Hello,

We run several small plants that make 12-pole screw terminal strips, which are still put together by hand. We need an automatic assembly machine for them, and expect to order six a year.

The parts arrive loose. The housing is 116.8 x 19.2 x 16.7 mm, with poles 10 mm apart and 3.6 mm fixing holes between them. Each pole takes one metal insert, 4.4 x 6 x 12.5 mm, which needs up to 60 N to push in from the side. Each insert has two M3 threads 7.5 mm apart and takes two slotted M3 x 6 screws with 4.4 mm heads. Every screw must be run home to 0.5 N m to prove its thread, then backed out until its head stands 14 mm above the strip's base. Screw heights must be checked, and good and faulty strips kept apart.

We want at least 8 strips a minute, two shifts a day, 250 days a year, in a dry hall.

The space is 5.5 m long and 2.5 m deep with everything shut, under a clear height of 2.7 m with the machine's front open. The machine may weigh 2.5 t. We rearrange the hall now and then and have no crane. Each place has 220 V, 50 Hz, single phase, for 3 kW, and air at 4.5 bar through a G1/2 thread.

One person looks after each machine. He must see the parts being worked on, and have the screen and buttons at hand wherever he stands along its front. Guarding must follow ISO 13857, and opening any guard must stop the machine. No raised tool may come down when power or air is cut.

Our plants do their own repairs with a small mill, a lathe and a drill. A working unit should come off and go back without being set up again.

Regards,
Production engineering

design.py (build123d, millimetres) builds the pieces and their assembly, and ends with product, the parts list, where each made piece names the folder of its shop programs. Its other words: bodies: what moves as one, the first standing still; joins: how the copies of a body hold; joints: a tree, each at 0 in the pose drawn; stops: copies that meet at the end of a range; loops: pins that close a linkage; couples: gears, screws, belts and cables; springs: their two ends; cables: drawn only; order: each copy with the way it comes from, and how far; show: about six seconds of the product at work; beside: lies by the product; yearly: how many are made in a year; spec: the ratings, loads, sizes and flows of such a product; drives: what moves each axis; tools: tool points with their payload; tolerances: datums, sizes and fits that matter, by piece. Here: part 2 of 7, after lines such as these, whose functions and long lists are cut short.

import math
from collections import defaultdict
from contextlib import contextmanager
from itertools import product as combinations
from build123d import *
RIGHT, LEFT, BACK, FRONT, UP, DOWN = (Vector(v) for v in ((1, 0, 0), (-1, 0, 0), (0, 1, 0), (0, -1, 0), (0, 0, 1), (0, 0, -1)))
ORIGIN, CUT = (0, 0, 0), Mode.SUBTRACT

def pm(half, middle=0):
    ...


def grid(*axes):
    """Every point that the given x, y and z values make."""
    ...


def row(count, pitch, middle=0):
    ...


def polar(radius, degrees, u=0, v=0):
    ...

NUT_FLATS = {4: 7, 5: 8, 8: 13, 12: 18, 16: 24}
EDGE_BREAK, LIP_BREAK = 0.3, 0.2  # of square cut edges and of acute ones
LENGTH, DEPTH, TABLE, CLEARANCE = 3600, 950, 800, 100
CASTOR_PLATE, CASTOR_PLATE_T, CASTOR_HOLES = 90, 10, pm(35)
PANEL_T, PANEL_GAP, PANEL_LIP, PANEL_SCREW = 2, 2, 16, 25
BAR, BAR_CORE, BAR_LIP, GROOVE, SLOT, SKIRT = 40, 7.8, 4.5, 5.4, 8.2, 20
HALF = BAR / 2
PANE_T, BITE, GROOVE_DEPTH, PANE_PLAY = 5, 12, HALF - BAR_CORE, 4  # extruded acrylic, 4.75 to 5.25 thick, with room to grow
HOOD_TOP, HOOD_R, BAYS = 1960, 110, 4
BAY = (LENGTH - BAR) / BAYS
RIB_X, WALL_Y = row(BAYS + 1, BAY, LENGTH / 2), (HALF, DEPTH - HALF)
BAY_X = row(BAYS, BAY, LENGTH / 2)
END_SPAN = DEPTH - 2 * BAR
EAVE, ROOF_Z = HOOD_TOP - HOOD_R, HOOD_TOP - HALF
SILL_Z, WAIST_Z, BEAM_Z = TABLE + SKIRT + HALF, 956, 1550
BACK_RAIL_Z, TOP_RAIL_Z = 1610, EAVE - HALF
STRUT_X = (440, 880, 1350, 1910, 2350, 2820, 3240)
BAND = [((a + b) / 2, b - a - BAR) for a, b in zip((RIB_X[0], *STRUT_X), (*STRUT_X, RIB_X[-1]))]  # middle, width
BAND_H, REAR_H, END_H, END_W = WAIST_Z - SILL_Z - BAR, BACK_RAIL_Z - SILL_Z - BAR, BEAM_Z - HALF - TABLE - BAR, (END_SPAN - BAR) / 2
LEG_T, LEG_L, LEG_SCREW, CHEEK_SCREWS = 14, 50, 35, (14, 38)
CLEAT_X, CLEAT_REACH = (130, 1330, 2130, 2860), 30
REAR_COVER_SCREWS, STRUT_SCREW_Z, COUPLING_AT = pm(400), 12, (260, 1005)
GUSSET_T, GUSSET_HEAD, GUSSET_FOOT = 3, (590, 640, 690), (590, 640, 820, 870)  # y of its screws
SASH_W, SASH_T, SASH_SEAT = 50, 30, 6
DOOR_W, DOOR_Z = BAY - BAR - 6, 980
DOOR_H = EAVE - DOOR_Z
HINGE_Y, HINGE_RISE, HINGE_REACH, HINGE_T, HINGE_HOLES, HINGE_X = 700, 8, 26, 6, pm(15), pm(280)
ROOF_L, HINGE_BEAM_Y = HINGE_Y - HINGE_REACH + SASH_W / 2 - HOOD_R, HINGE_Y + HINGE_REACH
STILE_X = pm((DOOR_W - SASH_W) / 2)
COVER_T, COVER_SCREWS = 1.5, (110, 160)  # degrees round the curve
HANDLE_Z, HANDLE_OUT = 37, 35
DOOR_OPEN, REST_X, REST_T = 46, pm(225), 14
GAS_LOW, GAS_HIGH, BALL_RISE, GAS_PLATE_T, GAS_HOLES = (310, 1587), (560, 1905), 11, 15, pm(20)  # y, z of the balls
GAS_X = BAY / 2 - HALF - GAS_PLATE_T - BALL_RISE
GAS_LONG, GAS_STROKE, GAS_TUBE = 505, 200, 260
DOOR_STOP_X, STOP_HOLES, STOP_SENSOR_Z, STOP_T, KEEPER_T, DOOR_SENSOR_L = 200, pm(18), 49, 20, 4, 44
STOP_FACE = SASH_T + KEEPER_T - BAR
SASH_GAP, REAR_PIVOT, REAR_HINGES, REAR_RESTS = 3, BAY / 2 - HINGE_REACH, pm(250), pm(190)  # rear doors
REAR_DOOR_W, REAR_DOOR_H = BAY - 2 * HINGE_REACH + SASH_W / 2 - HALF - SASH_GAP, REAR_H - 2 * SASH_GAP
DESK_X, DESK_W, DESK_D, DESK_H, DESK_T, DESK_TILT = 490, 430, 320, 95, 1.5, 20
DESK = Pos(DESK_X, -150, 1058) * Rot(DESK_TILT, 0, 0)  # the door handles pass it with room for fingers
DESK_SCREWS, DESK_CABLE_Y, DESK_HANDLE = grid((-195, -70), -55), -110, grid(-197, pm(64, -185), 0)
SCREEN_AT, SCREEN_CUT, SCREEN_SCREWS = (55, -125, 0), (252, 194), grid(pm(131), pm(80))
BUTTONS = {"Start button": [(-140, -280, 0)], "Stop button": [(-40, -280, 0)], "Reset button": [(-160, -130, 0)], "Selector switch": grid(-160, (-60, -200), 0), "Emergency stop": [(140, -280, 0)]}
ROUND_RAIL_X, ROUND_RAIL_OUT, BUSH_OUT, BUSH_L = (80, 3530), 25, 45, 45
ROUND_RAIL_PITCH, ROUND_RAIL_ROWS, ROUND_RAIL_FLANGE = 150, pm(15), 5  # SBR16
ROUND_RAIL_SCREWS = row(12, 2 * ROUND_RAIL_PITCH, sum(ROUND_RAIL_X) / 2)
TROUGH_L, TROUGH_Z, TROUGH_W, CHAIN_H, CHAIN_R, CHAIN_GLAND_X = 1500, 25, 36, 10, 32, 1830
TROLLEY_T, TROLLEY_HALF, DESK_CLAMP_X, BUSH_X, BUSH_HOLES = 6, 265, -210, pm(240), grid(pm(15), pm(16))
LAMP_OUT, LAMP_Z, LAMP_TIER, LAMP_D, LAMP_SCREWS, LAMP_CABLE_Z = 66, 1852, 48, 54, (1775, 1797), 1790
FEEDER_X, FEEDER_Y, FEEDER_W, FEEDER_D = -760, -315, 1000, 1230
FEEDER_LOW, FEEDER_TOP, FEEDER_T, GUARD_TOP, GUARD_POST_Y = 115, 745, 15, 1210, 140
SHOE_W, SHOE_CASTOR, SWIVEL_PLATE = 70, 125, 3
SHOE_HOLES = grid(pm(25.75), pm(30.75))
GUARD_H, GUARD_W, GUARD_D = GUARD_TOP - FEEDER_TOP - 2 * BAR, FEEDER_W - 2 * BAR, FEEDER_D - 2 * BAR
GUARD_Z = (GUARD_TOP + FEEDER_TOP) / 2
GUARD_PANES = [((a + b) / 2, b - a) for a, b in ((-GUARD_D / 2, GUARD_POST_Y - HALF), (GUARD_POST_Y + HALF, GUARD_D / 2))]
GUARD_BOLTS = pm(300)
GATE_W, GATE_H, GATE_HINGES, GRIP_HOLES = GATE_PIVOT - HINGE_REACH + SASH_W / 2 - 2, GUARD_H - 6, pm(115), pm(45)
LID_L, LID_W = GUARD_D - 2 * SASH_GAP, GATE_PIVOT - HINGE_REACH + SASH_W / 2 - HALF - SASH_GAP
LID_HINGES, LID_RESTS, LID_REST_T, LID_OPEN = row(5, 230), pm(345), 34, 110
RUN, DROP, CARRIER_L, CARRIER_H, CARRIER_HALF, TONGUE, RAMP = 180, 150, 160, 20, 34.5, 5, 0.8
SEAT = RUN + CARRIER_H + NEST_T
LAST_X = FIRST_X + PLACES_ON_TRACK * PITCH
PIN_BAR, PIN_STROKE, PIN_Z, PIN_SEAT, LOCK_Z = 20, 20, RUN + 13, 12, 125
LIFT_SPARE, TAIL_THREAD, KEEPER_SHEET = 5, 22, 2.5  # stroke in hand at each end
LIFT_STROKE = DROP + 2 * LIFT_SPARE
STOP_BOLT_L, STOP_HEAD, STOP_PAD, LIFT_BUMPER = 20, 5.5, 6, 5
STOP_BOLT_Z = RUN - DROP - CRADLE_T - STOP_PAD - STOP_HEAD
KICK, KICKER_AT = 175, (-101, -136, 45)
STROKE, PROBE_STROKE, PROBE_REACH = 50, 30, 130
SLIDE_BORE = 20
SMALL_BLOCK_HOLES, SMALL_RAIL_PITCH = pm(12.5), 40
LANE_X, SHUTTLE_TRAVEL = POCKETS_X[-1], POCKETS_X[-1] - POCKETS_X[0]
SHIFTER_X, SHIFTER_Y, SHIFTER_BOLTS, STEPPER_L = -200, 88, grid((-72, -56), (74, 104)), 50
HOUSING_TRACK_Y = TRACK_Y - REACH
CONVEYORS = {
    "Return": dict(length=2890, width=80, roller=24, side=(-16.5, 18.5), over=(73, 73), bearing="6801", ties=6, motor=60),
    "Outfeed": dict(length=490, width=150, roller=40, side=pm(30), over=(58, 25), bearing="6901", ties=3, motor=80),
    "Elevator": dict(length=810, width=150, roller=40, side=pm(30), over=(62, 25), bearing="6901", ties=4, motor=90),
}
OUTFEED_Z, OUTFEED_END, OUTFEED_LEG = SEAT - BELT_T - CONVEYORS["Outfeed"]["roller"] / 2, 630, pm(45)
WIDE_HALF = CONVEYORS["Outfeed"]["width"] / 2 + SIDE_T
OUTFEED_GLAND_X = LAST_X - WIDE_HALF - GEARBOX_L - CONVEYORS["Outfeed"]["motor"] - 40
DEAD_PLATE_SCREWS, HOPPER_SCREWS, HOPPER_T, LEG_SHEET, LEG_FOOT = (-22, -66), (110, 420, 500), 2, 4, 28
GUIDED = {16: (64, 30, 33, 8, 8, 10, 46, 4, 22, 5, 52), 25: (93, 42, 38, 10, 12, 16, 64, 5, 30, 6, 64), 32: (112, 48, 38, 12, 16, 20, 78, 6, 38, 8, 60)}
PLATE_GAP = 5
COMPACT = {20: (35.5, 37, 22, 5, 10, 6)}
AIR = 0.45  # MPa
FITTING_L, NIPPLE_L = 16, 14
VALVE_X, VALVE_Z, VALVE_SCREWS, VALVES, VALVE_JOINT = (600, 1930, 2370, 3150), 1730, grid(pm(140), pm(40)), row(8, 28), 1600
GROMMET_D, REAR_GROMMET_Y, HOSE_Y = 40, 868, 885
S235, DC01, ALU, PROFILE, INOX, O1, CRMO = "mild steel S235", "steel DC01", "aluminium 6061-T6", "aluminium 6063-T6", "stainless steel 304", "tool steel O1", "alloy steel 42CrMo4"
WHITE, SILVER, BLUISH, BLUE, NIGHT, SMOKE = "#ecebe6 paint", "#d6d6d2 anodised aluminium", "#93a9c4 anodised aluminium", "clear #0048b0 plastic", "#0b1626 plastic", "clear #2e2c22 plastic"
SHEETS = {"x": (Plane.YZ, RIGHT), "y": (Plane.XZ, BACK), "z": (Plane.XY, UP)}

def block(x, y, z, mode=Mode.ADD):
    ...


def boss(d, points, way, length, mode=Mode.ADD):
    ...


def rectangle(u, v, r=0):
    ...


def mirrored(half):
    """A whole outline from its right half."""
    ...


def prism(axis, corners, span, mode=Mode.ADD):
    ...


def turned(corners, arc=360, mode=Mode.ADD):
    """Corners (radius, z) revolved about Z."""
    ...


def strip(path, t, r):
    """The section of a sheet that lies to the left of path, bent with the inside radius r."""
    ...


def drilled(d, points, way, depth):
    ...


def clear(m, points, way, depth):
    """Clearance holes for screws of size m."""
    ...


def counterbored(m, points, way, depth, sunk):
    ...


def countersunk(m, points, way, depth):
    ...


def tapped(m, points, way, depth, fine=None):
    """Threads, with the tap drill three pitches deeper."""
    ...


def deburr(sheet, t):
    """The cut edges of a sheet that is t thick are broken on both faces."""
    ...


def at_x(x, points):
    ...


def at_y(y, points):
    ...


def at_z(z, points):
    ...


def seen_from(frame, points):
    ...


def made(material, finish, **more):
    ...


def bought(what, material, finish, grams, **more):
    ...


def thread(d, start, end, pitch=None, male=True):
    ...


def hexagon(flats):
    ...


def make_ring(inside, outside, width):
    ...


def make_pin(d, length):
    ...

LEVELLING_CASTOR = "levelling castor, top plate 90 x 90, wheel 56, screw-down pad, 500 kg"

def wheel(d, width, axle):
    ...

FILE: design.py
@bought(LEVELLING_CASTOR, "steel", "black rubber", 220)
def make_castor_pad():
    floor = CASTOR_PLATE_T - CLEARANCE
    with BuildPart() as pad:
        turned([(0, floor), (30, floor), (30, floor + 14, 4), (8, floor + 14), (8, -16), (0, -16)])
    return pad.part


@bought(LEVELLING_CASTOR, "PA6", "#b5482a plastic", 40)
def make_castor_thumbwheel():
    with BuildPart() as thumbwheel:
        turned(rectangle((8, 29), (-42, -28)))
        boss(8, [(*polar(30, a), -42) for a in range(15, 360, 30)], UP, 14, CUT)
    return thumbwheel.part


SWIVEL_CASTOR = "heavy transport castor 75, swivelling, nylon wheel, 150 kg"


@bought(SWIVEL_CASTOR, "steel", "black paint", 280)
def make_swivel_fork():
    with BuildPart() as fork:
        prism("x", [(22, -11), (-25, -11), (-42, -72, 8), (-20, -72, 8)], pm(17))
        block(pm(14.5), (-70, 30), (-80, -14), CUT)
        boss(50, [ORIGIN], DOWN, 12)
        prism("z", rectangle(pm(33.5), pm(38.5), 6), (-SWIVEL_PLATE, 0))
        boss(8, [(-17, -30, -62.5)], RIGHT, 34)
        drilled(8.2, at_z(0, SHOE_HOLES), DOWN, SWIVEL_PLATE)
    return fork.part


@bought(SWIVEL_CASTOR, "PA6", "black plastic", 110)
def make_swivel_wheel():
    return wheel(75, 28.8, 8)


@bought("levelling foot M16 x 110, base 100, 1000 kg", "steel", "dark grey paint", 520, threads=thread(16, (0, 0, 34), (0, 0, 144)))
def make_levelling_foot():
    with BuildPart() as foot:
        turned([(0, 0), (50, 0), (50, 8), (16, 24), (8, 24), (8, 144), (0, 144)])
        prism("z", hexagon(24), (24, 34))
    return foot.part


# ---------------------------------------------------------------- hood and guard
def bar(axis, span, glazed=(), slotted=(), ends=(0, 1), crossed=(), taps=(), skirt=0, railed=()):
    """A length of 40 x 40 profile. It is open toward glazed (pane groove) and slotted (slot 8). Its core is tapped M6 at the ends;
    crossed lists (places, way) for the screws that tie other bars to it, taps for M5 threads through its wall and core,
    railed the places where a round rail is screwed to its front corners."""
    plane, along = SHEETS[axis]
    with BuildPart() as profile:
        with BuildSketch(Plane(along * span[0], plane.x_dir, plane.z_dir)):
            RectangleRounded(BAR, BAR, 2)
            if skirt:
                with Locations((0, -HALF - skirt / 2 + 1)):
                    Rectangle(BAR, skirt + 2)
                    Rectangle(BAR - 2 * BAR_LIP, skirt - 6, mode=CUT)
            Circle(2.5, mode=CUT)
            with PolarLocations(0, 4):
                Polygon(*mirrored([(5.6, BAR_CORE), (10, 12.5), (10, HALF - BAR_LIP)]), align=None, mode=CUT)
            for sides, width in ((glazed, GROOVE), (slotted, SLOT)):
                for side in sides:
                    u, v = side.dot(plane.x_dir), side.dot(plane.y_dir)
                    with Locations((u * HALF, v * HALF)):
                        Rectangle(2 * BAR_LIP + 1, width, rotation=90 * round(v), mode=CUT)
        extrude(amount=span[1] - span[0], dir=along)
        for end in ends:
            tapped(6, [along * span[end]], -along if end else along, 22)
        for places, way in crossed:
            drilled(11, [along * s - way * (HALF + skirt) for s in places], way, skirt + 6)
            clear(6, [along * s - way * BAR_CORE for s in places], way, HALF + BAR_CORE)
        for places, way in taps:
            tapped(5, [along * s - way * HALF for s in places], way, HALF + 3)
        if railed:
            tapped(5, grid(railed, -HALF, ROUND_RAIL_ROWS), BACK, 12)
            boss(5, grid(railed, -HALF, ROUND_RAIL_ROWS), BACK, 13.6, CUT)  # the tap runs two pitches on
    return profile.part


LONG = (BAR, LENGTH - BAR)


@made(PROFILE, SILVER)
def make_front_sill():
    return bar("x", LONG, [UP], [FRONT, BACK], crossed=[(STRUT_X, UP)], skirt=SKIRT, railed=ROUND_RAIL_SCREWS)


@made(PROFILE, SILVER)
def make_rear_sill():
    return bar("x", LONG, [UP], [FRONT, BACK], crossed=[(RIB_X[1:-1], UP)], skirt=SKIRT)


@made(PROFILE, SILVER)
def make_waist_rail():
    return bar("x", LONG, [DOWN], [FRONT, BACK], crossed=[(STRUT_X, DOWN), (RIB_X[1:-1], UP)], railed=ROUND_RAIL_SCREWS)


@made(PROFILE, SILVER)
def make_band_strut():
    with BuildPart() as strut:
        add(bar("z", pm(BAND_H / 2), [LEFT, RIGHT], [BACK]))
        tapped(6, [(0, -HALF, STRUT_SCREW_Z)], BACK, BAR_LIP)
    return strut.part


@made(PROFILE, SILVER)
def make_door_post():
    return bar("z", (WAIST_Z + HALF, EAVE), slotted=[BACK], ends=[0], crossed=[((BEAM_Z, EAVE - LEG_SCREW), BACK)])


@made(PROFILE, SILVER)
def make_rear_post():
    return bar("z", (SILL_Z + HALF, BACK_RAIL_Z - HALF), [LEFT, RIGHT], [FRONT, BACK], crossed=[([BEAM_Z], FRONT)])


@made(PROFILE, SILVER)
def make_rear_rail():
    return bar("x", LONG, [UP, DOWN], [FRONT], crossed=[(RIB_X[1:-1], DOWN)])


@made(PROFILE, SILVER)
def make_rear_top_rail():
    return bar("x", LONG, [UP, DOWN], [BACK])


@made(PROFILE, SILVER)
def make_hinge_beam():
    return bar("x", LONG, slotted=[UP], crossed=[(RIB_X[1:-1], FRONT)])


@made(PROFILE, SILVER)
def make_middle_beam():
    return bar("y", pm(END_SPAN / 2), slotted=[UP, LEFT, RIGHT])


@made(PROFILE, SILVER)
def make_roof_beam():
    return bar("y", (HOOD_R, HINGE_BEAM_Y - HALF), slotted=[DOWN], ends=[1], crossed=[([HOOD_R + LEG_SCREW], DOWN)])


@made(S235, WHITE)
def make_roof_gusset():
    """It ties a roof beam to the middle beam under it, so that the thrust of the gas springs stays within the rib"""
    low, high, front, rear, neck = BEAM_Z + HALF, ROOF_Z - HALF, GUSSET_FOOT[0] - 15, GUSSET_FOOT[-1] + 15, GUSSET_HEAD[-1] + 15
    with BuildPart() as gusset:
        prism("y", strip([(-15, low), (15, low), (15, high), (-15, high)], GUSSET_T, GUSSET_T), (front, rear))
        prism("x", [(rear, low + 20), (rear, high), (neck, high), (neck, high - 20)], pm(HALF), CUT)
        prism("x", [(front + 50, low + 60, 15), (rear - 80, low + 60, 15), (front + 50, high - 40, 15)], pm(HALF), CUT)
        clear(5, grid(0, GUSSET_FOOT, low), UP, GUSSET_T)
        clear(5, grid(0, GUSSET_HEAD, high), DOWN, GUSSET_T)
    return gusset.part


def corner_post(inward, across, **more):
    rails = (SILL_Z, WAIST_Z) if across == BACK else (SILL_Z, BACK_RAIL_Z, TOP_RAIL_Z)
    return bar("z", (TABLE, EAVE), [inward, across], ends=(), crossed=[(rails, inward), ((TABLE + HALF, BEAM_Z, EAVE - LEG_SCREW), across)], **more)


@made(PROFILE, SILVER)
def make_front_left_post():
    return corner_post(RIGHT, BACK)


@made(PROFILE, SILVER)
def make_front_right_post():
    return corner_post(LEFT, BACK, taps=[(LAMP_SCREWS, LEFT)])


@made(PROFILE, SILVER)
def make_rear_left_post():
    return corner_post(RIGHT, FRONT)


@made(PROFILE, SILVER)
def make_rear_right_post():
    return corner_post(LEFT, FRONT)


def end_roof_beam(inward):
    return bar("y", (HOOD_R, DEPTH - HOOD_R), [DOWN, inward], ends=(), crossed=[(pm(DEPTH / 2 - HOOD_R - LEG_SCREW, DEPTH / 2), DOWN), ([HINGE_BEAM_Y], inward)])


@made(PROFILE, SILVER)
def make_left_roof_beam():
    return end_roof_beam(RIGHT)


@made(PROFILE, SILVER)
def make_right_roof_beam():
    return end_roof_beam(LEFT)


@made(PROFILE, SILVER)
def make_end_rail():
    return bar("y", pm(END_SPAN / 2), [UP, DOWN], [RIGHT], crossed=[([0], DOWN)])


@made(PROFILE, SILVER)
def make_end_mullion():
    return bar("z", pm(END_H / 2), [FRONT, BACK], [RIGHT])


def bend_piece(outer, depth, half):
    """A quarter ring about the X axis from -y to +z, with a leg behind each of the two bars that it joins."""
    step = HOOD_R - depth
    inner = step - LEG_T
    with BuildSketch(Plane.YZ) as side:
        with BuildLine():
            RadiusArc((-outer, 0), (0, outer), outer)
            Polyline((0, outer), (0, step), (LEG_L, step), (LEG_L, inner), (0, inner))
            RadiusArc((0, inner), (-inner, 0), -inner)
            Polyline((-inner, 0), (-inner, -LEG_L), (-step, -LEG_L), (-step, 0), (-outer, 0))
        make_face()
    extrude(side.sketch, half, both=True)
    drilled(11, [(half, -step, 0), (half, 0, step)], LEFT, 2 * half)  # corner reliefs


@made(ALU, SILVER)
def make_hood_corner():
    with BuildPart() as corner:
        bend_piece(HOOD_R, BAR, HALF)
        tapped(6, [(0, BAR - HOOD_R, -LEG_SCREW)], BACK, LEG_T)
        tapped(6, [(0, LEG_SCREW, HOOD_R - BAR)], DOWN, LEG_T)
    return corner.part


@made(INOX, "stainless steel")
def make_hood_cleat():
    with BuildPart() as cleat:
        prism("x", strip([(0, SILL_Z - TABLE + 14), (0, 0), (CLEAT_REACH + 14, 0)], LEG_SHEET, LEG_SHEET + 1), pm(15))
        clear(6, [(0, CLEAT_REACH, 0)], UP, LEG_SHEET)
        clear(5, [(0, 0, SILL_Z - TABLE)], BACK, LEG_SHEET)
    return cleat.part


def screw_notches(places, edge):
    """They clear the heads of the screws in the groove"""
    for x in places:
        prism("y", rectangle(pm(9, x), pm(7, edge), 3), pm(PANE_T), CUT)


def pane(width, height, *windows, notched=False, screws_at=(), screws_over=(), glands=()):
    """A pane for that clear opening, in the XZ plane. It stands on the floor of the lower groove, and has its play at the sides and the top."""
    half, low = width / 2 + GROOVE_DEPTH - PANE_PLAY, -height / 2 - GROOVE_DEPTH
    with BuildPart() as sheet:
        block(pm(half), pm(PANE_T / 2), (low, -low - PANE_PLAY))
        screw_notches(screws_at, low)
        screw_notches(screws_over, -low)
        drilled(20.3, at_y(PANE_T / 2, glands), FRONT, PANE_T)
        for window in windows:
            prism("y", rectangle(*window, 3), pm(PANE_T), CUT)
        if notched:
            for x, z in grid(pm(width / 2 + BITE), pm(height / 2 + BITE)):
                block(pm(BITE + 3, x), pm(PANE_T), pm(BITE + 3, z), CUT)
    return sheet.part


@bought("self-adhesive glazing pad, EPDM sponge 30 x 5 x 6", "foam", "black rubber", 0.15)
def make_glazing_pad():
    """It keeps a pane quiet in its groove, and gives as that grows; drawn squeezed to 4"""
    with BuildPart() as pad:
        block(pm(PANE_T / 2), pm(15), (0, PANE_PLAY))
    return pad.part


@made("acrylic", NIGHT)
def make_band_pane_a():
    return pane(BAND[0][1], BAND_H)


@made("acrylic", NIGHT)
def make_band_pane_b():
    return pane(BAND[1][1], BAND_H)


@made("acrylic", NIGHT)
def make_band_pane_c():
    return pane(BAND[2][1], BAND_H, screws_over=(RIB_X[1] - BAND[2][0], RIB_X[3] - BAND[5][0]))


@made("acrylic", NIGHT)
def make_band_pane_d():  # with the gland of the desk's cable
    return pane(BAND[3][1], BAND_H, screws_over=[RIB_X[2] - BAND[3][0]], glands=[(CHAIN_GLAND_X - BAND[3][0], 0)])


@made("acrylic", NIGHT)
def make_band_pane_e():
    return pane(BAND[7][1], BAND_H)


@made("acrylic", BLUE)
def make_rear_pane():
    return pane(BAY - BAR, REAR_H)


@made("acrylic", BLUE)
def make_outfeed_pane():
    """It closes round the conveyor and leaves a slot of 19.5 over the belt: ISO 13857 asks 120 behind that, and the gripper keeps 290"""
    x, z, (low, _) = LAST_X - BAY_X[-1], TABLE + OUTFEED_Z - (SILL_Z + BACK_RAIL_Z) / 2, CONVEYORS["Outfeed"]["side"]
    conveyor, stub = (pm(WIDE_HALF + 2, x), (z + low - 2, z + SEAT - OUTFEED_Z + 19.5)), ((x - WIDE_HALF - 23, x), pm(8, z))
    return pane(BAY - BAR, REAR_H, conveyor, stub, glands=[(OUTFEED_GLAND_X - BAY_X[-1], z)])


@made("acrylic", BLUE)
def make_end_pane():
    return pane(END_W, END_H)


@made("acrylic", BLUE)
def make_coupling_pane():
    return pane(END_W, END_H, glands=[(COUPLING_AT[0] - BAR - END_W / 2, COUPLING_AT[1] - TABLE - BAR - END_H / 2)])


@made("acrylic", BLUE)
def make_infeed_pane():
    return pane(END_W, END_H, (pm(24, HOUSING_TRACK_Y - BAR - END_W / 2), pm(20, SEAT + 4 - BAR - END_H / 2)))


@made("acrylic", BLUE)
def make_gable_pane():
    """Its origin is at the height of the eave; it clears the corners and their legs."""
    wide, top, low, gap = END_SPAN / 2, HOOD_R - BAR, BEAM_Z + HALF - GROOVE_DEPTH - EAVE, LEG_T + 2
    leg, bite = DEPTH / 2 - HOOD_R - LEG_L - 2, GROOVE_DEPTH - PANE_PLAY
    with BuildPart() as sheet:
        prism("y", mirrored([(wide + bite, low), (wide + bite, -LEG_L - 2), (wide - gap, -LEG_L - 2), (wide - gap, top - gap, top - gap), (leg, top - gap), (leg, top + bite)]), pm(PANE_T / 2))
        screw_notches([0], low)
        drilled(10, [(30 - wide, -PANE_T / 2, LAMP_CABLE_Z - EAVE)], BACK, PANE_T)
    return sheet.part


def valve_wall(start, end):
    low = BACK_RAIL_Z + HALF - BITE - VALVE_Z
    with BuildPart() as wall:
        block((start, end), pm(PANE_T / 2), (low, TOP_RAIL_Z - HALF + BITE - VALVE_Z))
        screw_notches([x for x in RIB_X[1:-1] if start < x < end], low)
        tapped(5, [(x + u, -PANE_T / 2, v) for x in VALVE_X if start < x < end for u, v in VALVE_SCREWS], BACK, PANE_T)
    return wall.part


@made(S235, "#6f87a3 paint")
def make_left_valve_wall():
    return valve_wall(BAR - BITE, VALVE_JOINT - 0.1)


@made(S235, "#6f87a3 paint")
def make_right_valve_wall():
    return valve_wall(VALVE_JOINT + 0.1, LENGTH - BAR + BITE)


@made(INOX, "stainless steel")
def make_rear_cover():  # its origin is on the hood's rear top edge
    front = HINGE_BEAM_Y - DEPTH
    with BuildPart() as cover:
        prism("x", strip([(front - 16, 0), (0, 0), (0, TOP_RAIL_Z - HOOD_TOP - 16)], COVER_T, HOOD_R), pm(BAY / 2 - 1))
        for x in HINGE_X + REST_X:
            block(pm(28, x), pm(20, front), (0, COVER_T), CUT)
        deburr(cover, COVER_T)
        drilled(6.5, grid(REAR_COVER_SCREWS, front, 0), UP, COVER_T)
        drilled(6.5, grid(REAR_COVER_SCREWS, 0, TOP_RAIL_Z - HOOD_TOP), BACK, COVER_T)
    return cover.part


@made(PROFILE, BLUISH)
def make_guard_post():
    return bar("z", pm(GUARD_H / 2), [RIGHT, BACK])


@made(PROFILE, BLUISH)
def make_gate_post():
    return bar("z", pm(GUARD_H / 2), [BACK], [FRONT])


@made(PROFILE, BLUISH)
def make_guard_mullion():
    return bar("z", pm(GUARD_H / 2), [FRONT, BACK], [RIGHT])


@made(PROFILE, BLUISH)
def make_guard_rail():
    return bar("y", pm(GUARD_D / 2), [UP], [DOWN], crossed=[([GUARD_POST_Y], UP)])


@made(PROFILE, BLUISH)
def make_guard_sill():
    return bar("x", pm(GUARD_W / 2), [UP, BACK], crossed=[(GUARD_BOLTS, DOWN)])


@made(PROFILE, BLUISH)
def make_guard_lintel():
    return bar("x", pm(GUARD_W / 2), [DOWN, BACK], crossed=[([0], BACK)])


@made(PROFILE, BLUISH)
def make_guard_ridge():
    return bar("y", pm(GUARD_D / 2), slotted=[DOWN])


@made(PROFILE, BLUISH)
def make_gate_sill():
    return bar("x", pm(GUARD_W / 2), slotted=[BACK], crossed=[(GUARD_BOLTS, DOWN)])


@bought("three-way cube connector for 40 x 40 profile", "aluminium", BLUISH, 130)
def make_corner_cube():
    with BuildPart() as cube:
        Box(BAR, BAR, BAR)
        chamfer(cube.edges(), 1)
        for way in (RIGHT, BACK, UP):
            counterbored(6, [-way * HALF], way, BAR, BAR - 7)
    return cube.part


@made("acrylic", SMOKE)
def make_guard_side_pane():
    return pane(GUARD_PANES[0][1], GUARD_H, notched=True)


@made("acrylic", SMOKE)
def make_guard_short_pane():
    return pane(GUARD_PANES[1][1], GUARD_H, notched=True)


@made("acrylic", SMOKE)
def make_guard_outlet_pane():
    return pane(GUARD_PANES[1][1], GUARD_H, (pm(24, HOUSING_TRACK_Y - FEEDER_Y - GUARD_PANES[1][0]), pm(20, TABLE + SEAT + 4 - GUARD_Z)), notched=True)


@made("acrylic", SMOKE)
def make_guard_rear_pane():
    return pane(GUARD_W, GUARD_H, notched=True, screws_at=GUARD_BOLTS)


@made("acrylic", SMOKE)
def make_guard_roof_pane():
    return pane(LID_L - 2 * SASH_W, LID_W - 2 * SASH_W)


# ---------------------------------------------------------------- doors
def sash_bar(axis, length, groove, taps=(), passes=()):
    """A length of 50 x 30 door profile about its middle, its face toward -y and its pane groove toward groove. Stiles stand along z.
    taps: (thread, places, way); passes: places of handle screws."""
    along = SHEETS[axis][1]
    with BuildPart() as profile:
        with BuildSketch(Plane(-along * (length / 2), groove, along)):
            RectangleRounded(SASH_W, SASH_T, 2)
            Circle(2.5, mode=CUT)
            with Locations((SASH_W / 2, 0)):
                Rectangle(2 * (HALF - BAR_CORE), GROOVE, mode=CUT)
            with Locations((-SASH_SEAT, 0)):
                Rectangle(16.5, SASH_T - 5, align=(Align.MAX, Align.CENTER), mode=CUT)
            with Locations(*grid(SASH_SEAT, pm(8.75))):
                Rectangle(16.5, 7.5, align=(Align.MIN, Align.CENTER), mode=CUT)
        extrude(amount=length)
        for end in (-1, 1):
            if axis == "x":
                tapped(6, [along * (end * length / 2)], -along * end, 24)
            else:
                drilled(11, [along * (end * (length - SASH_W) / 2) - groove * (SASH_W / 2)], groove, 4)
                clear(6, [along * (end * (length - SASH_W) / 2) - groove * SASH_SEAT], groove, SASH_W / 2 + SASH_SEAT)
        for m, places, way in taps:
            tapped(m, [along * s - way * (SASH_T / 2) for s in places], way, 14)
        clear(6, [along * s + BACK * (SASH_T / 2) for s in passes], FRONT, SASH_T)
    return profile.part


def door_stile(groove):
    return sash_bar("z", DOOR_H, groove, [(6, [DOOR_H / 2 - s for s in CHEEK_SCREWS], FRONT)], [HANDLE_Z - DOOR_H / 2])


@made(PROFILE, SILVER)
def make_left_door_stile():
    return door_stile(RIGHT)


@made(PROFILE, SILVER)
def make_right_door_stile():
    return door_stile(LEFT)


@made(PROFILE, SILVER)
def make_roof_stile():
    """It is tapped from both ends alike, and so serves on either hand."""
    return sash_bar("z", ROOF_L, RIGHT, [(6, [z for s in (*CHEEK_SCREWS, *(GAS_HIGH[0] - HOOD_R + u for u in GAS_HOLES)) for z in pm(ROOF_L / 2 - s)], FRONT)])


@made(PROFILE, SILVER)
def make_door_rail():
    return sash_bar("x", DOOR_W - 2 * SASH_W, UP, [(5, [DOOR_STOP_X + u for u in STOP_HOLES], FRONT)])


@made(PROFILE, SILVER)
def make_hinge_rail():
    return sash_bar("x", DOOR_W - 2 * SASH_W, UP, [(5, [x + u for x in HINGE_X for u in HINGE_HOLES], BACK)])


@made(PROFILE, SILVER)
def make_gate_hinge_stile():
    return sash_bar("z", GATE_H, RIGHT, [(5, [z + u for z in GATE_HINGES for u in HINGE_HOLES], BACK)])


@made(PROFILE, SILVER)
def make_gate_grip_stile():
    return sash_bar("z", GATE_H, LEFT, passes=GRIP_HOLES)


@made(PROFILE, SILVER)
def make_gate_rail():
    return sash_bar("x", GATE_W - 2 * SASH_W, UP, [(5, STOP_HOLES, FRONT)])


@made(PROFILE, SILVER)
def make_lid_stile():
    return sash_bar("z", LID_W, RIGHT)


@made(PROFILE, SILVER)
def make_lid_grip_rail():
    return sash_bar("x", LID_L - 2 * SASH_W, UP, [(5, [DOOR_STOP_X + u for u in STOP_HOLES], FRONT)], GRIP_HOLES)


@made(PROFILE, SILVER)
def make_lid_hinge_rail():
    return sash_bar("x", LID_L - 2 * SASH_W, UP, [(5, [x + u for x in LID_HINGES for u in HINGE_HOLES], BACK)])


@made(PROFILE, SILVER)
def make_rear_hinge_stile():
    return sash_bar("z", REAR_DOOR_H, LEFT, [(5, [z + u for z in REAR_HINGES for u in HINGE_HOLES], BACK)])


@made(PROFILE, SILVER)
def make_rear_grip_stile():
    return sash_bar("z", REAR_DOOR_H, RIGHT, passes=GRIP_HOLES)


@made(PROFILE, SILVER)
def make_rear_door_rail():
    return sash_bar("x", REAR_DOOR_W - 2 * SASH_W, UP, [(5, [u - DOOR_STOP_X for u in STOP_HOLES], FRONT)])


@made("acrylic", BLUE)
def make_rear_door_pane():
    return pane(REAR_DOOR_W - 2 * SASH_W, REAR_DOOR_H - 2 * SASH_W)


@made("acrylic", BLUE)
def make_door_pane():
    return pane(DOOR_W - 2 * SASH_W, DOOR_H - 2 * SASH_W)


@made("acrylic", BLUE)
def make_roof_pane():
    return pane(DOOR_W - 2 * SASH_W, ROOF_L - 2 * SASH_W)


@made("acrylic", SMOKE)
def make_gate_pane():
    return pane(GATE_W - 2 * SASH_W, GATE_H - 2 * SASH_W)


@made(ALU, SILVER)
def make_door_cheek():
    step = HOOD_R - SASH_T
    with BuildPart() as cheek:
        bend_piece(HOOD_R - COVER_T, SASH_T, HALF)
        clear(6, [(0, -step, -s) for s in CHEEK_SCREWS], BACK, LEG_T)
        clear(6, [(0, s, step) for s in CHEEK_SCREWS], DOWN, LEG_T)
        for angle in COVER_SCREWS:
            tapped(4, [(0, *polar(HOOD_R - COVER_T, angle))], (0, *polar(-1, angle)), 10)
    return cheek.part


@made(INOX, "polished stainless steel")
def make_curved_cover():
    with BuildPart() as cover:
        with BuildSketch(Plane.XZ):
            with Locations((0, HOOD_R - COVER_T / 2)):
                Rectangle(DOOR_W, COVER_T)
        revolve(axis=Axis.X, revolution_arc=90)
        deburr(cover, COVER_T)
        for angle in COVER_SCREWS:
            clear(4, [(x, *polar(HOOD_R, angle)) for x in STILE_X], (0, *polar(-1, angle)), COVER_T + 1)
    return cover.part


@bought("tubular machine handle 20, fixing centres 794, M6", "aluminium", "polished stainless steel", 520)
def make_door_handle():
    with BuildPart() as handle:
        boss(20, [(STILE_X[0], -HANDLE_OUT, 0)], RIGHT, DOOR_W - SASH_W)
        for x in STILE_X:
            prism("x", [(0, -14), (0, 14), (-HANDLE_OUT - 14, 14, 13), (-HANDLE_OUT - 14, -14, 13)], pm(13, x))
        tapped(6, grid(STILE_X, 0, 0), FRONT, 14)
    return handle.part


@bought("bow handle, fixing centres 90, brass inserts M6", "PA6", "white plastic", 35)
def make_gate_grip():
    with BuildPart() as grip:
        prism("x", strip([(0, GRIP_HOLES[1] + 7), (-40, GRIP_HOLES[1] + 7), (-40, GRIP_HOLES[0] - 7), (0, GRIP_HOLES[0] - 7)], 14, 6), pm(10))
        tapped(6, grid(0, 0, GRIP_HOLES), FRONT, 12)
    return grip.part


PROFILE_HINGE = "die-cast profile hinge 50 x 76, four M5, 750 N"


def hinge_leaf(side, knuckles, gaps):
    """The pin lies along X, the leaves on z = -HINGE_RISE."""
    prism("z", rectangle(pm(25), sorted((side, side * 38))), (-HINGE_RISE, HINGE_T - HINGE_RISE))
    for start, end in gaps:
        block((start, end), pm(HINGE_RISE + 1), pm(HINGE_RISE), CUT)
    for start, end in knuckles:
        boss(14, [(start, 0, 0)], RIGHT, end - start)
    countersunk(5, grid(HINGE_HOLES, side * HINGE_REACH, HINGE_T - HINGE_RISE), DOWN, HINGE_T)


@bought(PROFILE_HINGE, "zinc", "#e6e6e2 paint", 80)
def make_hinge_fixed_leaf():
    with BuildPart() as leaf:
        hinge_leaf(1, [(-25, -12.1), (12.1, 25)], [pm(12.1)])
        boss(6, [(-13, 0, 0)], RIGHT, 26)
    return leaf.part


@bought(PROFILE_HINGE, "zinc", "#e6e6e2 paint", 70)
def make_hinge_moving_leaf():
    with BuildPart() as leaf:
        hinge_leaf(-1, [pm(12)], [(-25, -12), (12, 25)])
        boss(6.1, [(-13, 0, 0)], RIGHT, 26, CUT)
    return leaf.part


def on_leaf(angle, along, over=0):
    """A point over the outer face of a door that stands open so far, seen from its hinge pin."""
    return polar(over - HINGE_RISE, 90 - angle, *polar(along, 180 - angle))


@made("acetal (POM)", "black plastic")
def make_door_rest():
    """The door meets it in the oil cushion of the gas springs; its origin is on the hinge pin"""
    top = REST_T - HINGE_RISE
    with BuildPart() as rest:
        prism("x", [(8, -HINGE_RISE), (44, -HINGE_RISE), (44, top), (16, top, 9), on_leaf(DOOR_OPEN, 48, 20), on_leaf(DOOR_OPEN, 48), on_leaf(DOOR_OPEN, 20)], pm(22.5))
        clear(5, grid(HINGE_HOLES, HINGE_REACH, top), DOWN, REST_T)
    return rest.part

@made("acetal (POM)", "white plastic")
def make_lid_rest():
    """An open lid leans on it past centre, and it stops a rear door"""
    top = LID_REST_T - HINGE_RISE
    with BuildPart() as rest:
        prism("x", [(10, -HINGE_RISE), (44, -HINGE_RISE), (44, top), (18, top), on_leaf(LID_OPEN, 29), on_leaf(LID_OPEN, 12)], pm(22.5))
        counterbored(5, grid(HINGE_HOLES, HINGE_REACH, top), DOWN, LID_REST_T, LID_REST_T - STOP_T)
    return rest.part


GAS_SPRING = f"gas spring 8/18, stroke {GAS_STROKE}, length {GAS_LONG}, 500 N, damped extension, ball sockets"  # a pair gives 152 N m against 127 of the open door, and 71 against 116 of the shut one


def ball_socket():
    """About the origin, open both ways along X."""
    boss(16, [(-3.5, 0, 0)], RIGHT, 7)
    Sphere(5.05, rotation=(0, 90, 0), mode=CUT)


@bought(GAS_SPRING, "zinc steel", "zinc steel", 9, threads=thread(6, (0, 0, -BALL_RISE), (0, 0, -BALL_RISE - 9)))
def make_gas_spring_stud():
    with BuildPart() as stud:
        Sphere(5)
        boss(5.4, [ORIGIN], DOWN, BALL_RISE)
        prism("z", hexagon(10), (-BALL_RISE, 4 - BALL_RISE))
        boss(6, [(0, 0, -BALL_RISE)], DOWN, 9)
    return stud.part


@bought(GAS_SPRING, S235, "black paint", 170)
def make_gas_spring_tube():
    with BuildPart() as barrel:
        turned([(0, 7), (3, 7), (3, 20), (9, 20, 3), (9, GAS_TUBE, 2), (4.05, GAS_TUBE), (4.05, GAS_TUBE - 15), (8, GAS_TUBE - 15), (8, 26), (0, 26)])
        ball_socket()
    return barrel.part


@bought(GAS_SPRING, "steel", "blackened steel", 110)
def make_gas_spring_rod():
    piston = GAS_LONG - GAS_TUBE + 15
    with BuildPart() as rod:
        turned([(0, 7), (3, 7), (3, 20), (4, 20), (4, piston), (7.95, piston), (7.95, piston + 12), (0, piston + 12)])
        ball_socket()
    return rod.part


@made(S235, "blackened steel")
def make_gas_spring_plate():
    rise = GAS_LOW[1] - BEAM_Z
    with BuildPart() as plate:
        prism("x", rectangle(pm(35), (-HALF, rise + 18), 5), pm(GAS_PLATE_T / 2))
        clear(5, grid(GAS_PLATE_T / 2, GAS_HOLES, 0), LEFT, GAS_PLATE_T)
        tapped(6, [(GAS_PLATE_T / 2, 0, rise)], LEFT, GAS_PLATE_T)
    return plate.part


@made(ALU, SILVER)
def make_gas_spring_lug():  # it hangs under the roof stile, its stud toward +x
    face, drop = STILE_X[1] - GAS_X - BALL_RISE, HOOD_TOP - SASH_T - GAS_HIGH[1]
    with BuildPart() as lug:
        block((face - 10, 10), pm(30), (-8, 0))
        block((face - 10, face), pm(11), (-drop - 10, 0))
        clear(6, grid(0, GAS_HOLES, -8), UP, 8)
        tapped(6, [(face, 0, -drop)], LEFT, 10)
    return lug.part


@made("acetal (POM)", "black plastic")
def make_door_stop():
    with BuildPart() as stop:
        block(pm(40), (0, STOP_T), (-12, STOP_SENSOR_Z + 15))
        block(pm(40), (STOP_FACE, 0), pm(15, STOP_SENSOR_Z))
        clear(5, grid(STOP_HOLES, 0, 0), BACK, STOP_T)
        tapped(12, grid(STOP_HOLES, STOP_FACE, STOP_SENSOR_Z), BACK, STOP_T - STOP_FACE, fine=1)
    return stop.part


@bought("coded magnetic safety sensor M12 x 1, 24 V, two channels", "brass", "#d8b400 plastic", 30, threads=thread(12, ORIGIN, (0, 0, 36), 1))
def make_door_sensor():
    with BuildPart() as sensor:
        turned([(0, 0), (6, 0), (6, 36), (4, 36), (4, DOOR_SENSOR_L), (0, DOOR_SENSOR_L)])
    return sensor.part


@bought("screw-in magnetic door catch M12 x 1, 30 N", "steel", "zinc steel", 28, threads=thread(12, ORIGIN, (0, 0, 35), 1))
def make_door_magnet():
    return make_pin(12, 35)


def door_target(thick):
    with BuildPart() as target:
        turned([(0, -10), (2.5, -10), (2.5, 0), (8, 0), (8, thick), (0, thick)])
    return target.part


@bought("coded actuator for the safety sensor, 16 x 3, stud M5", "brass", "#d8b400 plastic", 6, threads=thread(5, ORIGIN, (0, 0, -10)))
def make_sensor_target():
    return door_target(KEEPER_T - 1)


@bought("steel keeper for a magnetic catch, 16 x 4, stud M5", "steel", "zinc steel", 8, threads=thread(5, ORIGIN, (0, 0, -10)))
def make_door_keeper():
    return door_target(KEEPER_T)


# ---------------------------------------------------------------- desk and tower light
@bought("supported round rail SBR16, 3450 long", "hardened steel", "ground steel", 8200)
def make_round_rail():
    half = (ROUND_RAIL_X[1] - ROUND_RAIL_X[0]) / 2
    with BuildPart() as rail:
        boss(16, [(-half, -ROUND_RAIL_OUT, 0)], RIGHT, 2 * half)
        prism("x", [(-out, z) for z, out in mirrored([(HALF, 0), (HALF, ROUND_RAIL_FLANGE), (9, ROUND_RAIL_FLANGE), (4, 11), (4, 19)])], pm(half))
        clear(5, grid(row(23, ROUND_RAIL_PITCH), -ROUND_RAIL_FLANGE, ROUND_RAIL_ROWS), BACK, ROUND_RAIL_FLANGE)
        for way in (LEFT, RIGHT):
            tapped(6, [FRONT * ROUND_RAIL_OUT - way * half], way, 14)
    return rail.part


@made(DC01, "black paint")
def make_chain_trough():
    """The desk's energy chain runs in it; it shares the upper screws of the lower rail."""
    face = -ROUND_RAIL_FLANGE - COVER_T
    with BuildPart() as trough:
        prism("x", strip([(-TROUGH_W, TROUGH_Z + 12), (-TROUGH_W, TROUGH_Z), (face, TROUGH_Z), (face, 9.5)], COVER_T, COVER_T), pm(TROUGH_L / 2 - 0.5))
        deburr(trough, COVER_T)
        clear(5, grid(row(5, 2 * ROUND_RAIL_PITCH), face, ROUND_RAIL_ROWS[1]), BACK, COVER_T)
    return trough.part


@bought("polyurethane buffer 30 x 40, stud M6", "TPU", "#c9b45a plastic", 40, threads=thread(6, ORIGIN, (0, 0, -12)))
def make_rail_buffer():
    with BuildPart() as buffer:
        turned([(0, -12), (3, -12), (3, 0), (15, 0), (15, 40, 5), (0, 40)])
    return buffer.part


@bought("open housed linear ball bush 16, block 45 x 45 x 33", "aluminium", "aluminium", 150)
def make_desk_bush():
    with BuildPart() as bush:
        block(pm(BUSH_L / 2), (-BUSH_OUT, -12), pm(22.5))
        boss(16.06, [(-BUSH_L, -ROUND_RAIL_OUT, 0)], RIGHT, 2 * BUSH_L, CUT)
        block(pm(BUSH_L), (-ROUND_RAIL_OUT, 0), pm(5), CUT)
        tapped(5, at_y(-BUSH_OUT, BUSH_HOLES), BACK, 12)
    return bush.part


@bought("knurled clamping screw M6 x 25 with brass tip", "steel", "zinc steel", 30, threads=thread(6, ORIGIN, (0, 0, 25)))
def make_desk_clamp_screw():
    with BuildPart() as screw:
        turned([(0, 0), (2.4, 0), (3, 0.6), (3, 25), (10, 25), (10, 35, 1), (0, 35)])
    return screw.part


@made(S235, WHITE)
def make_desk_trolley():
    rails = pm((WAIST_Z - SILL_Z) / 2)
    with BuildPart() as plate:
        prism("y", rectangle(pm(TROLLEY_HALF), pm(rails[1] + 25), 5), (-TROLLEY_T, 0))
        deburr(plate, TROLLEY_T)
        drilled(GROMMET_D, [ORIGIN], FRONT, TROLLEY_T)
        tapped(6, [(DESK_CLAMP_X, 0, rails[0])], FRONT, TROLLEY_T)
        clear(5, [(x + u, 0, z + v) for x, z in grid(BUSH_X, rails) for u, v in BUSH_HOLES], FRONT, TROLLEY_T)
    return plate.part


@made(DC01, WHITE)
def make_desk_arm():
    """Its origin is on the trolley's face at the height of the lower rail; its top follows the desk's floor."""
    half, reach, low = 190, 230, -22
    _, y, z = (DESK * Pos(0, 0, -DESK_H)).position - Vector(0, -BUSH_OUT - TROLLEY_T, SILL_Z)
    floor = [(u, z + (u - y) * math.tan(math.radians(DESK_TILT))) for u in (-reach, 10 - reach, y)]
    with BuildPart() as arm:
        prism("z", strip([(-half, 0), (-half, -reach), (half, -reach), (half, 0)], PANEL_T, PANEL_T), (low, 150))
        deburr(arm, PANEL_T)
        prism("x", [floor[0], (floor[1][0], floor[0][1]), *floor[1:], (0, z), (0, 150), (-reach, 150)], pm(half), CUT)
    return arm.part


@made(S235, WHITE)
def make_desk_floor():
    half = DESK_W / 2 - DESK_T
    with BuildPart() as floor:
        prism("y", strip([(-half, -40), (-half, -DESK_H), (half, -DESK_H), (half, -40)], LEG_SHEET, LEG_SHEET), (4 - DESK_D, -4))
        deburr(floor, LEG_SHEET)
        drilled(GROMMET_D, [(0, DESK_CABLE_Y, -DESK_H)], UP, LEG_SHEET)
        for way in (LEFT, RIGHT):
            tapped(4, at_x(-way.X * half, DESK_SCREWS), way, LEG_SHEET)
    return floor.part


@made(DC01, WHITE)
def make_desk_case():
    half, bend = DESK_W / 2, 2 * DESK_T
    with BuildPart() as case:
        prism("y", strip([(half, -DESK_H), (half, 0), (-half, 0), (-half, -DESK_H)], DESK_T, DESK_T), (bend - DESK_D, -bend))
        prism("x", strip([(0, -DESK_H), (0, 0), (-DESK_D, 0), (-DESK_D, -DESK_H)], DESK_T, DESK_T), pm(half - bend))
        prism("z", rectangle(pm(SCREEN_CUT[0] / 2, SCREEN_AT[0]), pm(SCREEN_CUT[1] / 2, SCREEN_AT[1]), 1), (-DESK_T, 0), CUT)
        chamfer(case.edges().group_by(Axis.Z)[0].filter_by(lambda edge: edge.length > bend), EDGE_BREAK)
        clear(3, seen_from(Pos(*SCREEN_AT), SCREEN_SCREWS), DOWN, DESK_T)
        clear(4, DESK_HANDLE, DOWN, DESK_T)
        drilled(22.3, sum(BUTTONS.values(), []), DOWN, DESK_T)  # IEC 60947-5-1 mounting holes
        for way in (LEFT, RIGHT):
            drilled(5, at_x(-way.X * half, DESK_SCREWS), way, DESK_T)
    return case.part


@bought("bow handle, fixing centres 128, M4", "zinc", "chrome", 90)
def make_desk_handle():
    (x, front, _), (_, rear, _) = DESK_HANDLE
    with BuildPart() as handle:
        prism("x", strip([(rear + 4, 0), (rear + 4, 32), (front - 4, 32), (front - 4, 0)], 8, 6), pm(4, x))
        tapped(4, DESK_HANDLE, UP, 10)
    return handle.part


@bought("wing screw M4 x 6 with collar", "steel", "chrome", 14, threads=thread(4, ORIGIN, (0, 0, -6)))
def make_desk_latch():
    with BuildPart() as latch:
        turned([(0, -6), (2, -6), (2, 0), (9, 0), (9, 4, 1), (0, 4)])
        prism("y", mirrored([(6, 3), (20, 6, 2), (20, 16, 4)]), pm(2))
    return latch.part


@bought("touch panel 10 inch, 24 V 12 W", "ABS", "#3a4146 plastic", 1000)
def make_touch_panel():
    w, h = (s / 2 for s in SCREEN_CUT)
    with BuildPart() as screen:
        prism("z", rectangle(pm(w + 10), pm(h + 10), 5), (0, 9))
        block(pm(w - 10), pm(h - 14), (8, 9), CUT)
        tapped(3, at_z(0, SCREEN_SCREWS), UP, 5.5)
        prism("z", rectangle(pm(w), pm(h), 2), (-34, 0))
    return screen.part


BARREL = thread(22, ORIGIN, (0, 0, -14), 1.5)


def operator(head):
    """A 22 mm operator: barrel and contact block behind the panel, the given head before it."""
    turned([(0, -14), (11, -14), (11, 0), (14.75, 0), *head])
    block(pm(7.5), pm(7.5), (-47, -14))


def push_button():
    with BuildPart() as button:
        operator([(14.75, 11, 1), (12, 11), (12, 9), (11, 9), (11, 13, 1), (0, 13)])
    return button.part


@bought("industrial push button 22 mm, green, 1 NO, 24 V", "PA6", "#178a4c plastic", 40, threads=BARREL)
def make_start_button():
    return push_button()


@bought("industrial push button 22 mm, red, 1 NC, 24 V", "PA6", "#c0281e plastic", 40, threads=BARREL)
def make_stop_button():
    return push_button()


@bought("industrial push button 22 mm, white, 1 NO, 24 V", "PA6", "white plastic", 40, threads=BARREL)
def make_reset_button():
    return push_button()


@bought("selector switch 22 mm, two positions, 24 V", "PA6", "black plastic", 45, threads=BARREL)
def make_selector_switch():
    with BuildPart() as switch:
        operator([(14.75, 11, 1), (0, 11)])
        prism("z", rectangle(pm(4), pm(13), 3), (11, 26))
    return switch.part


@bought("emergency stop button 22 mm, 40 mm head, twist release, 2 NC", "PA6", "#c0281e plastic", 70, threads=BARREL)
def make_emergency_stop():
    with BuildPart() as button:
        operator([(14.75, 11), (10, 11), (10, 20), (20, 22), (20, 36, 4), (0, 39)])
    return button.part


@bought("lockable main switch 230 V 25 A, 22 mm centre fixing", "PA6", "#c0281e plastic", 150, threads=BARREL)
def make_main_switch():
    with BuildPart() as switch:
        operator([(14.75, 1), (0, 1)])
        prism("z", rectangle(pm(32), pm(32), 5), (0, 10))
        prism("z", rectangle(pm(7), pm(28), 5), (10, 34))
    return switch.part


@bought("fixing ring M22 x 1.5", "PA6", "black plastic", 3, threads=thread(22, ORIGIN, (0, 0, 6), 1.5, False))
def make_fixing_ring():
    return make_ring(22, 29, 6)


@made(S235, WHITE)
def make_lamp_bracket():
    with BuildPart() as bracket:
        prism("y", strip([(LAMP_OUT + 20, 0), (0, 0), (0, LAMP_SCREWS[0] - LAMP_Z - 10)], LEG_SHEET, LEG_SHEET), pm(HALF))
        drilled(22.3, [(LAMP_OUT, 0, 0)], DOWN, LEG_SHEET)
        clear(5, [(0, 0, z - LAMP_Z) for z in LAMP_SCREWS], RIGHT, LEG_SHEET)
    return bracket.part


TOWER_LIGHT, LAMP_BASE_H = "LED tower light 54, three tiers, 24 V 5 W", 95


@bought(TOWER_LIGHT, "ABS", "#f1ede2 plastic", 140, threads=BARREL)
def make_lamp_base():
    with BuildPart() as base:
        turned([(0, -14), (11, -14), (11, 0), (15, 0), (15, 30), (LAMP_D / 2, 40), (LAMP_D / 2, LAMP_BASE_H), (8, LAMP_BASE_H), (8, LAMP_BASE_H + 3 * LAMP_TIER), (0, LAMP_BASE_H + 3 * LAMP_TIER)])
        boss(LAMP_D, [(0, 0, LAMP_BASE_H + i * LAMP_TIER) for i in (1, 2, 3)], DOWN, 6)  # rings between the lenses, and the cap
    return base.part


@bought(TOWER_LIGHT, "PC", "#0f7d55 plastic", 40)
def make_green_lens():
    return make_ring(LAMP_D - 5, LAMP_D, LAMP_TIER - 6)


@bought(TOWER_LIGHT, "PC", "#f0a80c plastic", 40)
def make_amber_lens():
    return make_green_lens()


@bought(TOWER_LIGHT, "PC", "#dc2830 plastic", 40)
def make_red_lens():
    return make_green_lens()


# ---------------------------------------------------------------- cylinders and ball rails
def newtons(bore, rod=0):
    return round(AIR * math.pi / 4 * (bore ** 2 - rod ** 2))


def guided_holes(bore, stroke):
    return grid(pm(GUIDED[bore][8] / 2), (-10 if stroke < 100 else -40, 12 - GUIDED[bore][2] - stroke))


def guided_ports(bore, stroke):
    return grid(GUIDED[bore][0] / 2, 0, (-8, 8 - GUIDED[bore][2] - stroke))


def plate_screws(bore):
    return pm(GUIDED[bore][10] / 2)


def guided_body(bore, stroke, fittings="flow controls"):
    """Its front face lies on z = 0, and it pushes toward +z. Its ports have "flow controls" or are "tapped"; an electric one has None."""
    width, thick, short, _, rod, guide, apart, m = GUIDED[bore][:8]
    length = short + stroke
    with BuildPart() as body:
        prism("z", rectangle(pm(width / 2), pm(thick / 2), 2), (-length, 0))
        if fittings:
            block((width / 2, width / 2 + 3), (7, 11), (2 - length, -2))  # reed switches
        if fittings == "flow controls":
            boss(9, guided_ports(bore, stroke), RIGHT, FITTING_L)
        elif fittings == "tapped":
            tapped(5, guided_ports(bore, stroke), LEFT, 5)
        boss(guide + 0.04, grid(pm(apart / 2), 0, 0), DOWN, length, CUT)
        boss(bore, [(0, 0, -8)], DOWN, length - 16, CUT)
        boss(rod + 0.1, [ORIGIN], DOWN, 8, CUT)
        clear(m, at_y(thick / 2, guided_holes(bore, stroke)), FRONT, thick)
    return body.part


def guided_plate(bore, stroke, deeper=4):
    width, thick, short, plate_t, rod, guide, apart, _, _, m, _ = GUIDED[bore]
    length, top = short + stroke, PLATE_GAP + plate_t
    with BuildPart() as plate:
        prism("z", rectangle(pm(width / 2 - 1), pm(thick / 2 - 2), 2), (PLATE_GAP, top))
        boss(guide, grid(pm(apart / 2), 0, PLATE_GAP), DOWN, length + PLATE_GAP)
        boss(rod, [(0, 0, PLATE_GAP)], DOWN, stroke + 14)
        boss(bore - 0.1, [(0, 0, -8 - stroke)], DOWN, short - 16)  # piston
        tapped(m, grid(plate_screws(bore), 0, top), DOWN, plate_t + deeper)
    return plate.part


def compact_ports(bore, stroke):
    return grid(COMPACT[bore][0] / 2, 0, (7.5, COMPACT[bore][1] + stroke - 7.5))


def compact_holes(bore):
    return grid(pm(COMPACT[bore][2] / 2), pm(COMPACT[bore][2] / 2))


def compact_body(bore, stroke):
    side, short, _, m, rod, _ = COMPACT[bore]
    with BuildPart() as body:
        prism("z", rectangle(pm(side / 2), pm(side / 2), 4), (0, short + stroke))
        block((side / 2, side / 2 + 3), (7, 11), (2, short + stroke - 2))  # reed switches
        boss(bore, [(0, 0, 12)], UP, short + stroke - 24, CUT)
        boss(rod + 0.1, [(0, 0, short + stroke)], DOWN, 12, CUT)
        tapped(m, at_z(0, compact_holes(bore)), UP, 14)
        tapped(5, compact_ports(bore, stroke), LEFT, 5.5)
    return body.part


def compact_rod(bore, stroke, longer=0):
    _, short, _, _, d, m = COMPACT[bore]
    top = short + stroke + 6 + longer
    with BuildPart() as rod:
        turned([(0, 12), (bore / 2 - 0.05, 12), (bore / 2 - 0.05, short - 12), (d / 2, short - 12), (d / 2, top), (0, top)])
        tapped(m, [(0, 0, top)], DOWN, 2 * m)
    return rod.part


def cylinder(kind, bore, stroke, rod=0):
    return f"{kind} air cylinder {bore} x {stroke} with two reed switches, {newtons(bore, rod)} N at 4.5 bar"


LIFT_UNIT, LIFT_L = cylinder("adjustable-stroke guided", 25, LIFT_STROKE, 12) + ", polyurethane bumper at the stroke adjuster", GUIDED[25][2] + LIFT_STROKE
TAIL_END = -LIFT_L - DROP - LIFT_SPARE - TAIL_THREAD


@bought(LIFT_UNIT, "aluminium", "aluminium", 2000)
def make_lift_cylinder():
    with BuildPart() as body:
        add(guided_body(25, LIFT_STROKE, "tapped"))
        boss(20, [(0, 0, -LIFT_L)], DOWN, LIFT_BUMPER)  # the stop nuts land on this bumper, 90 Shore A
        boss(12.1, [(0, 0, -LIFT_L - LIFT_BUMPER)], UP, LIFT_BUMPER + 8, CUT)
    return body.part


@bought(LIFT_UNIT, "steel", "chrome", 1250, threads=thread(12, (0, 0, TAIL_END), (0, 0, TAIL_END + TAIL_THREAD + LIFT_SPARE), 1))
def make_lift_ram():
    with BuildPart() as ram:
        add(guided_plate(25, LIFT_STROKE))
        boss(12, [(0, 0, TAIL_END)], UP, 8 - LIFT_L - TAIL_END)  # tail rod for the stop nuts
    return ram.part


@bought("stop bolt M8 x 20 with lock nut and a polyurethane pad 12.5 x 6, 90 Shore A", "steel", "zinc steel", 18, threads=thread(8, (0, 0, -STOP_BOLT_Z), (0, 0, -STOP_BOLT_L)))
def make_lift_stop_bolt():
    with BuildPart() as bolt:
        prism("z", hexagon(NUT_FLATS[8]), (0, STOP_HEAD))
        boss(8, [ORIGIN], DOWN, STOP_BOLT_L)
        boss(12.5, [(0, 0, STOP_HEAD)], UP, STOP_PAD)
        prism("z", hexagon(NUT_FLATS[8]), (-STOP_BOLT_Z, 4 - STOP_BOLT_Z))
    return bolt.part


@bought(cylinder("guided", 16, KICK), "aluminium", "aluminium", 900)
def make_kicker_cylinder():
    return guided_body(16, KICK)


@bought(cylinder("guided", 16, KICK), "steel", "chrome", 440)
def make_kicker_ram():
    return guided_plate(16, KICK)


@bought(cylinder("guided", 16, PIN_STROKE), "aluminium", "aluminium", 230)
def make_pin_cylinder():
    return guided_body(16, PIN_STROKE)


@bought(cylinder("guided", 16, PIN_STROKE), "steel", "chrome", 190)
def make_pin_ram():
    return guided_plate(16, PIN_STROKE)


@bought(cylinder("guided", 25, PIN_STROKE), "aluminium", "aluminium", 520)
def make_feed_cylinder():
    return guided_body(25, PIN_STROKE)


@bought(cylinder("guided", 25, PIN_STROKE), "steel", "chrome", 500)
def make_feed_ram():
    return guided_plate(25, PIN_STROKE, 7)


SHUTTLE_UNIT = f"electric guided actuator, stroke {SHUTTLE_TRAVEL:g}, 60 N, 500 mm/s, stepper motor 24 V 40 W with encoder and controller"


@bought(SHUTTLE_UNIT, "aluminium", "aluminium", 700)
def make_shuttle_cylinder():
    rear = -GUIDED[16][2] - SHUTTLE_TRAVEL
    with BuildPart() as body:
        add(guided_body(16, SHUTTLE_TRAVEL, None))
        prism("z", rectangle(pm(14), pm(14), 3), (rear - STEPPER_L, rear))
    return body.part


@bought(SHUTTLE_UNIT, "steel", "chrome", 300)
def make_shuttle_ram():
    return guided_plate(16, SHUTTLE_TRAVEL)


@bought(cylinder("guided", 16, STROKE), "aluminium", "aluminium", 360)
def make_hoist_cylinder():
    return guided_body(16, STROKE, "tapped")


@bought(cylinder("guided", 16, STROKE), "steel", "chrome", 240)
def make_hoist_ram():
    return guided_plate(16, STROKE)


@bought(cylinder("guided", 32, STROKE), "aluminium", "aluminium", 1050)
def make_pusher_cylinder():
    return guided_body(32, STROKE)


@bought(cylinder("guided", 32, STROKE), "steel", "chrome", 1020)
def make_pusher_ram():
    return guided_plate(32, STROKE)


@bought(cylinder("compact", SLIDE_BORE, STROKE), "aluminium", "aluminium", 192)
def make_driver_cylinder():
    return compact_body(SLIDE_BORE, STROKE)


@bought(cylinder("compact", SLIDE_BORE, STROKE), "stainless steel", "stainless steel", 48)
def make_driver_rod():
    return compact_rod(SLIDE_BORE, STROKE)


@bought(cylinder("long-rod compact", SLIDE_BORE, PROBE_STROKE), "aluminium", "aluminium", 160)
def make_probe_cylinder():
    return compact_body(SLIDE_BORE, PROBE_STROKE)


@bought(cylinder("long-rod compact", SLIDE_BORE, PROBE_STROKE), "stainless steel", "stainless steel", 60)
def make_probe_rod():
    return compact_rod(SLIDE_BORE, PROBE_STROKE, 2 * (STROKE - PROBE_STROKE))


def flow_control(d, *nipples):
    """Its needle lies toward -y, and a pilot hose leaves toward +x."""
    with BuildPart() as fitting:
        turned([(0, -3.5), (2.5, -3.5), (2.5, 0), (d / 2, 0), (d / 2, FITTING_L, 1), (0, FITTING_L)])
        for way in (FRONT, *nipples):
            boss(7, [(0, 0, FITTING_L / 2)], way, NIPPLE_L)
    return fitting.part


PORT_STUD = thread(5, ORIGIN, (0, 0, -3.5))


@bought("push-in flow control M5, hose 4", "PBT", "black plastic", 9, threads=PORT_STUD)
def make_small_flow_control():
    return flow_control(10)


@bought("push-in flow control M5 with a branch for a pilot hose, hose 4", "PBT", "black plastic", 11, threads=PORT_STUD)
def make_branch_flow_control():
    return flow_control(10, RIGHT)


@bought("pilot-operated check valve M5 with flow control and manual release, hose 4", "PBT", "#35506e plastic", 21, threads=PORT_STUD)
def make_check_valve():
    return flow_control(13, RIGHT)


def ball_rail(length, height, holes, m):
    with BuildPart() as rail:
        prism("x", mirrored([(7.5, 0), (7.5, 0.45 * height), (6, 0.62 * height), (7.5, 0.8 * height), (7.5, height)]), pm(length / 2))
        counterbored(m, grid(holes, 0, height), DOWN, height, m + 1.5)
    return rail.part


def ball_carriage(length, width, top, height, holes, m):
    with BuildPart() as carriage:
        block(pm(length / 2 - 8), pm(width / 2), (4, top))
        block(pm(length / 2), pm(width / 2 - 0.5), (4, top - 0.6))  # end caps and seals
        prism("x", mirrored([(7.53, 0), (7.53, 0.45 * height), (6.03, 0.62 * height), (7.53, 0.8 * height), (7.53, height + 0.03)]), pm(length), CUT)
        tapped(m, grid(holes, holes, top), DOWN, m + 2)
    return carriage.part


SMALL_RAIL = "profile rail, cut to length, and long carriage, miniature 15, 6.37 kN"
SADDLE_RAIL = "profile rail and carriage 15, standard, 280 long, 11.4 kN"


@bought(SMALL_RAIL, "bearing steel", "ground steel", 127)
def make_slide_rail():
    return ball_rail(120, 10, row(3, SMALL_RAIL_PITCH), 3)
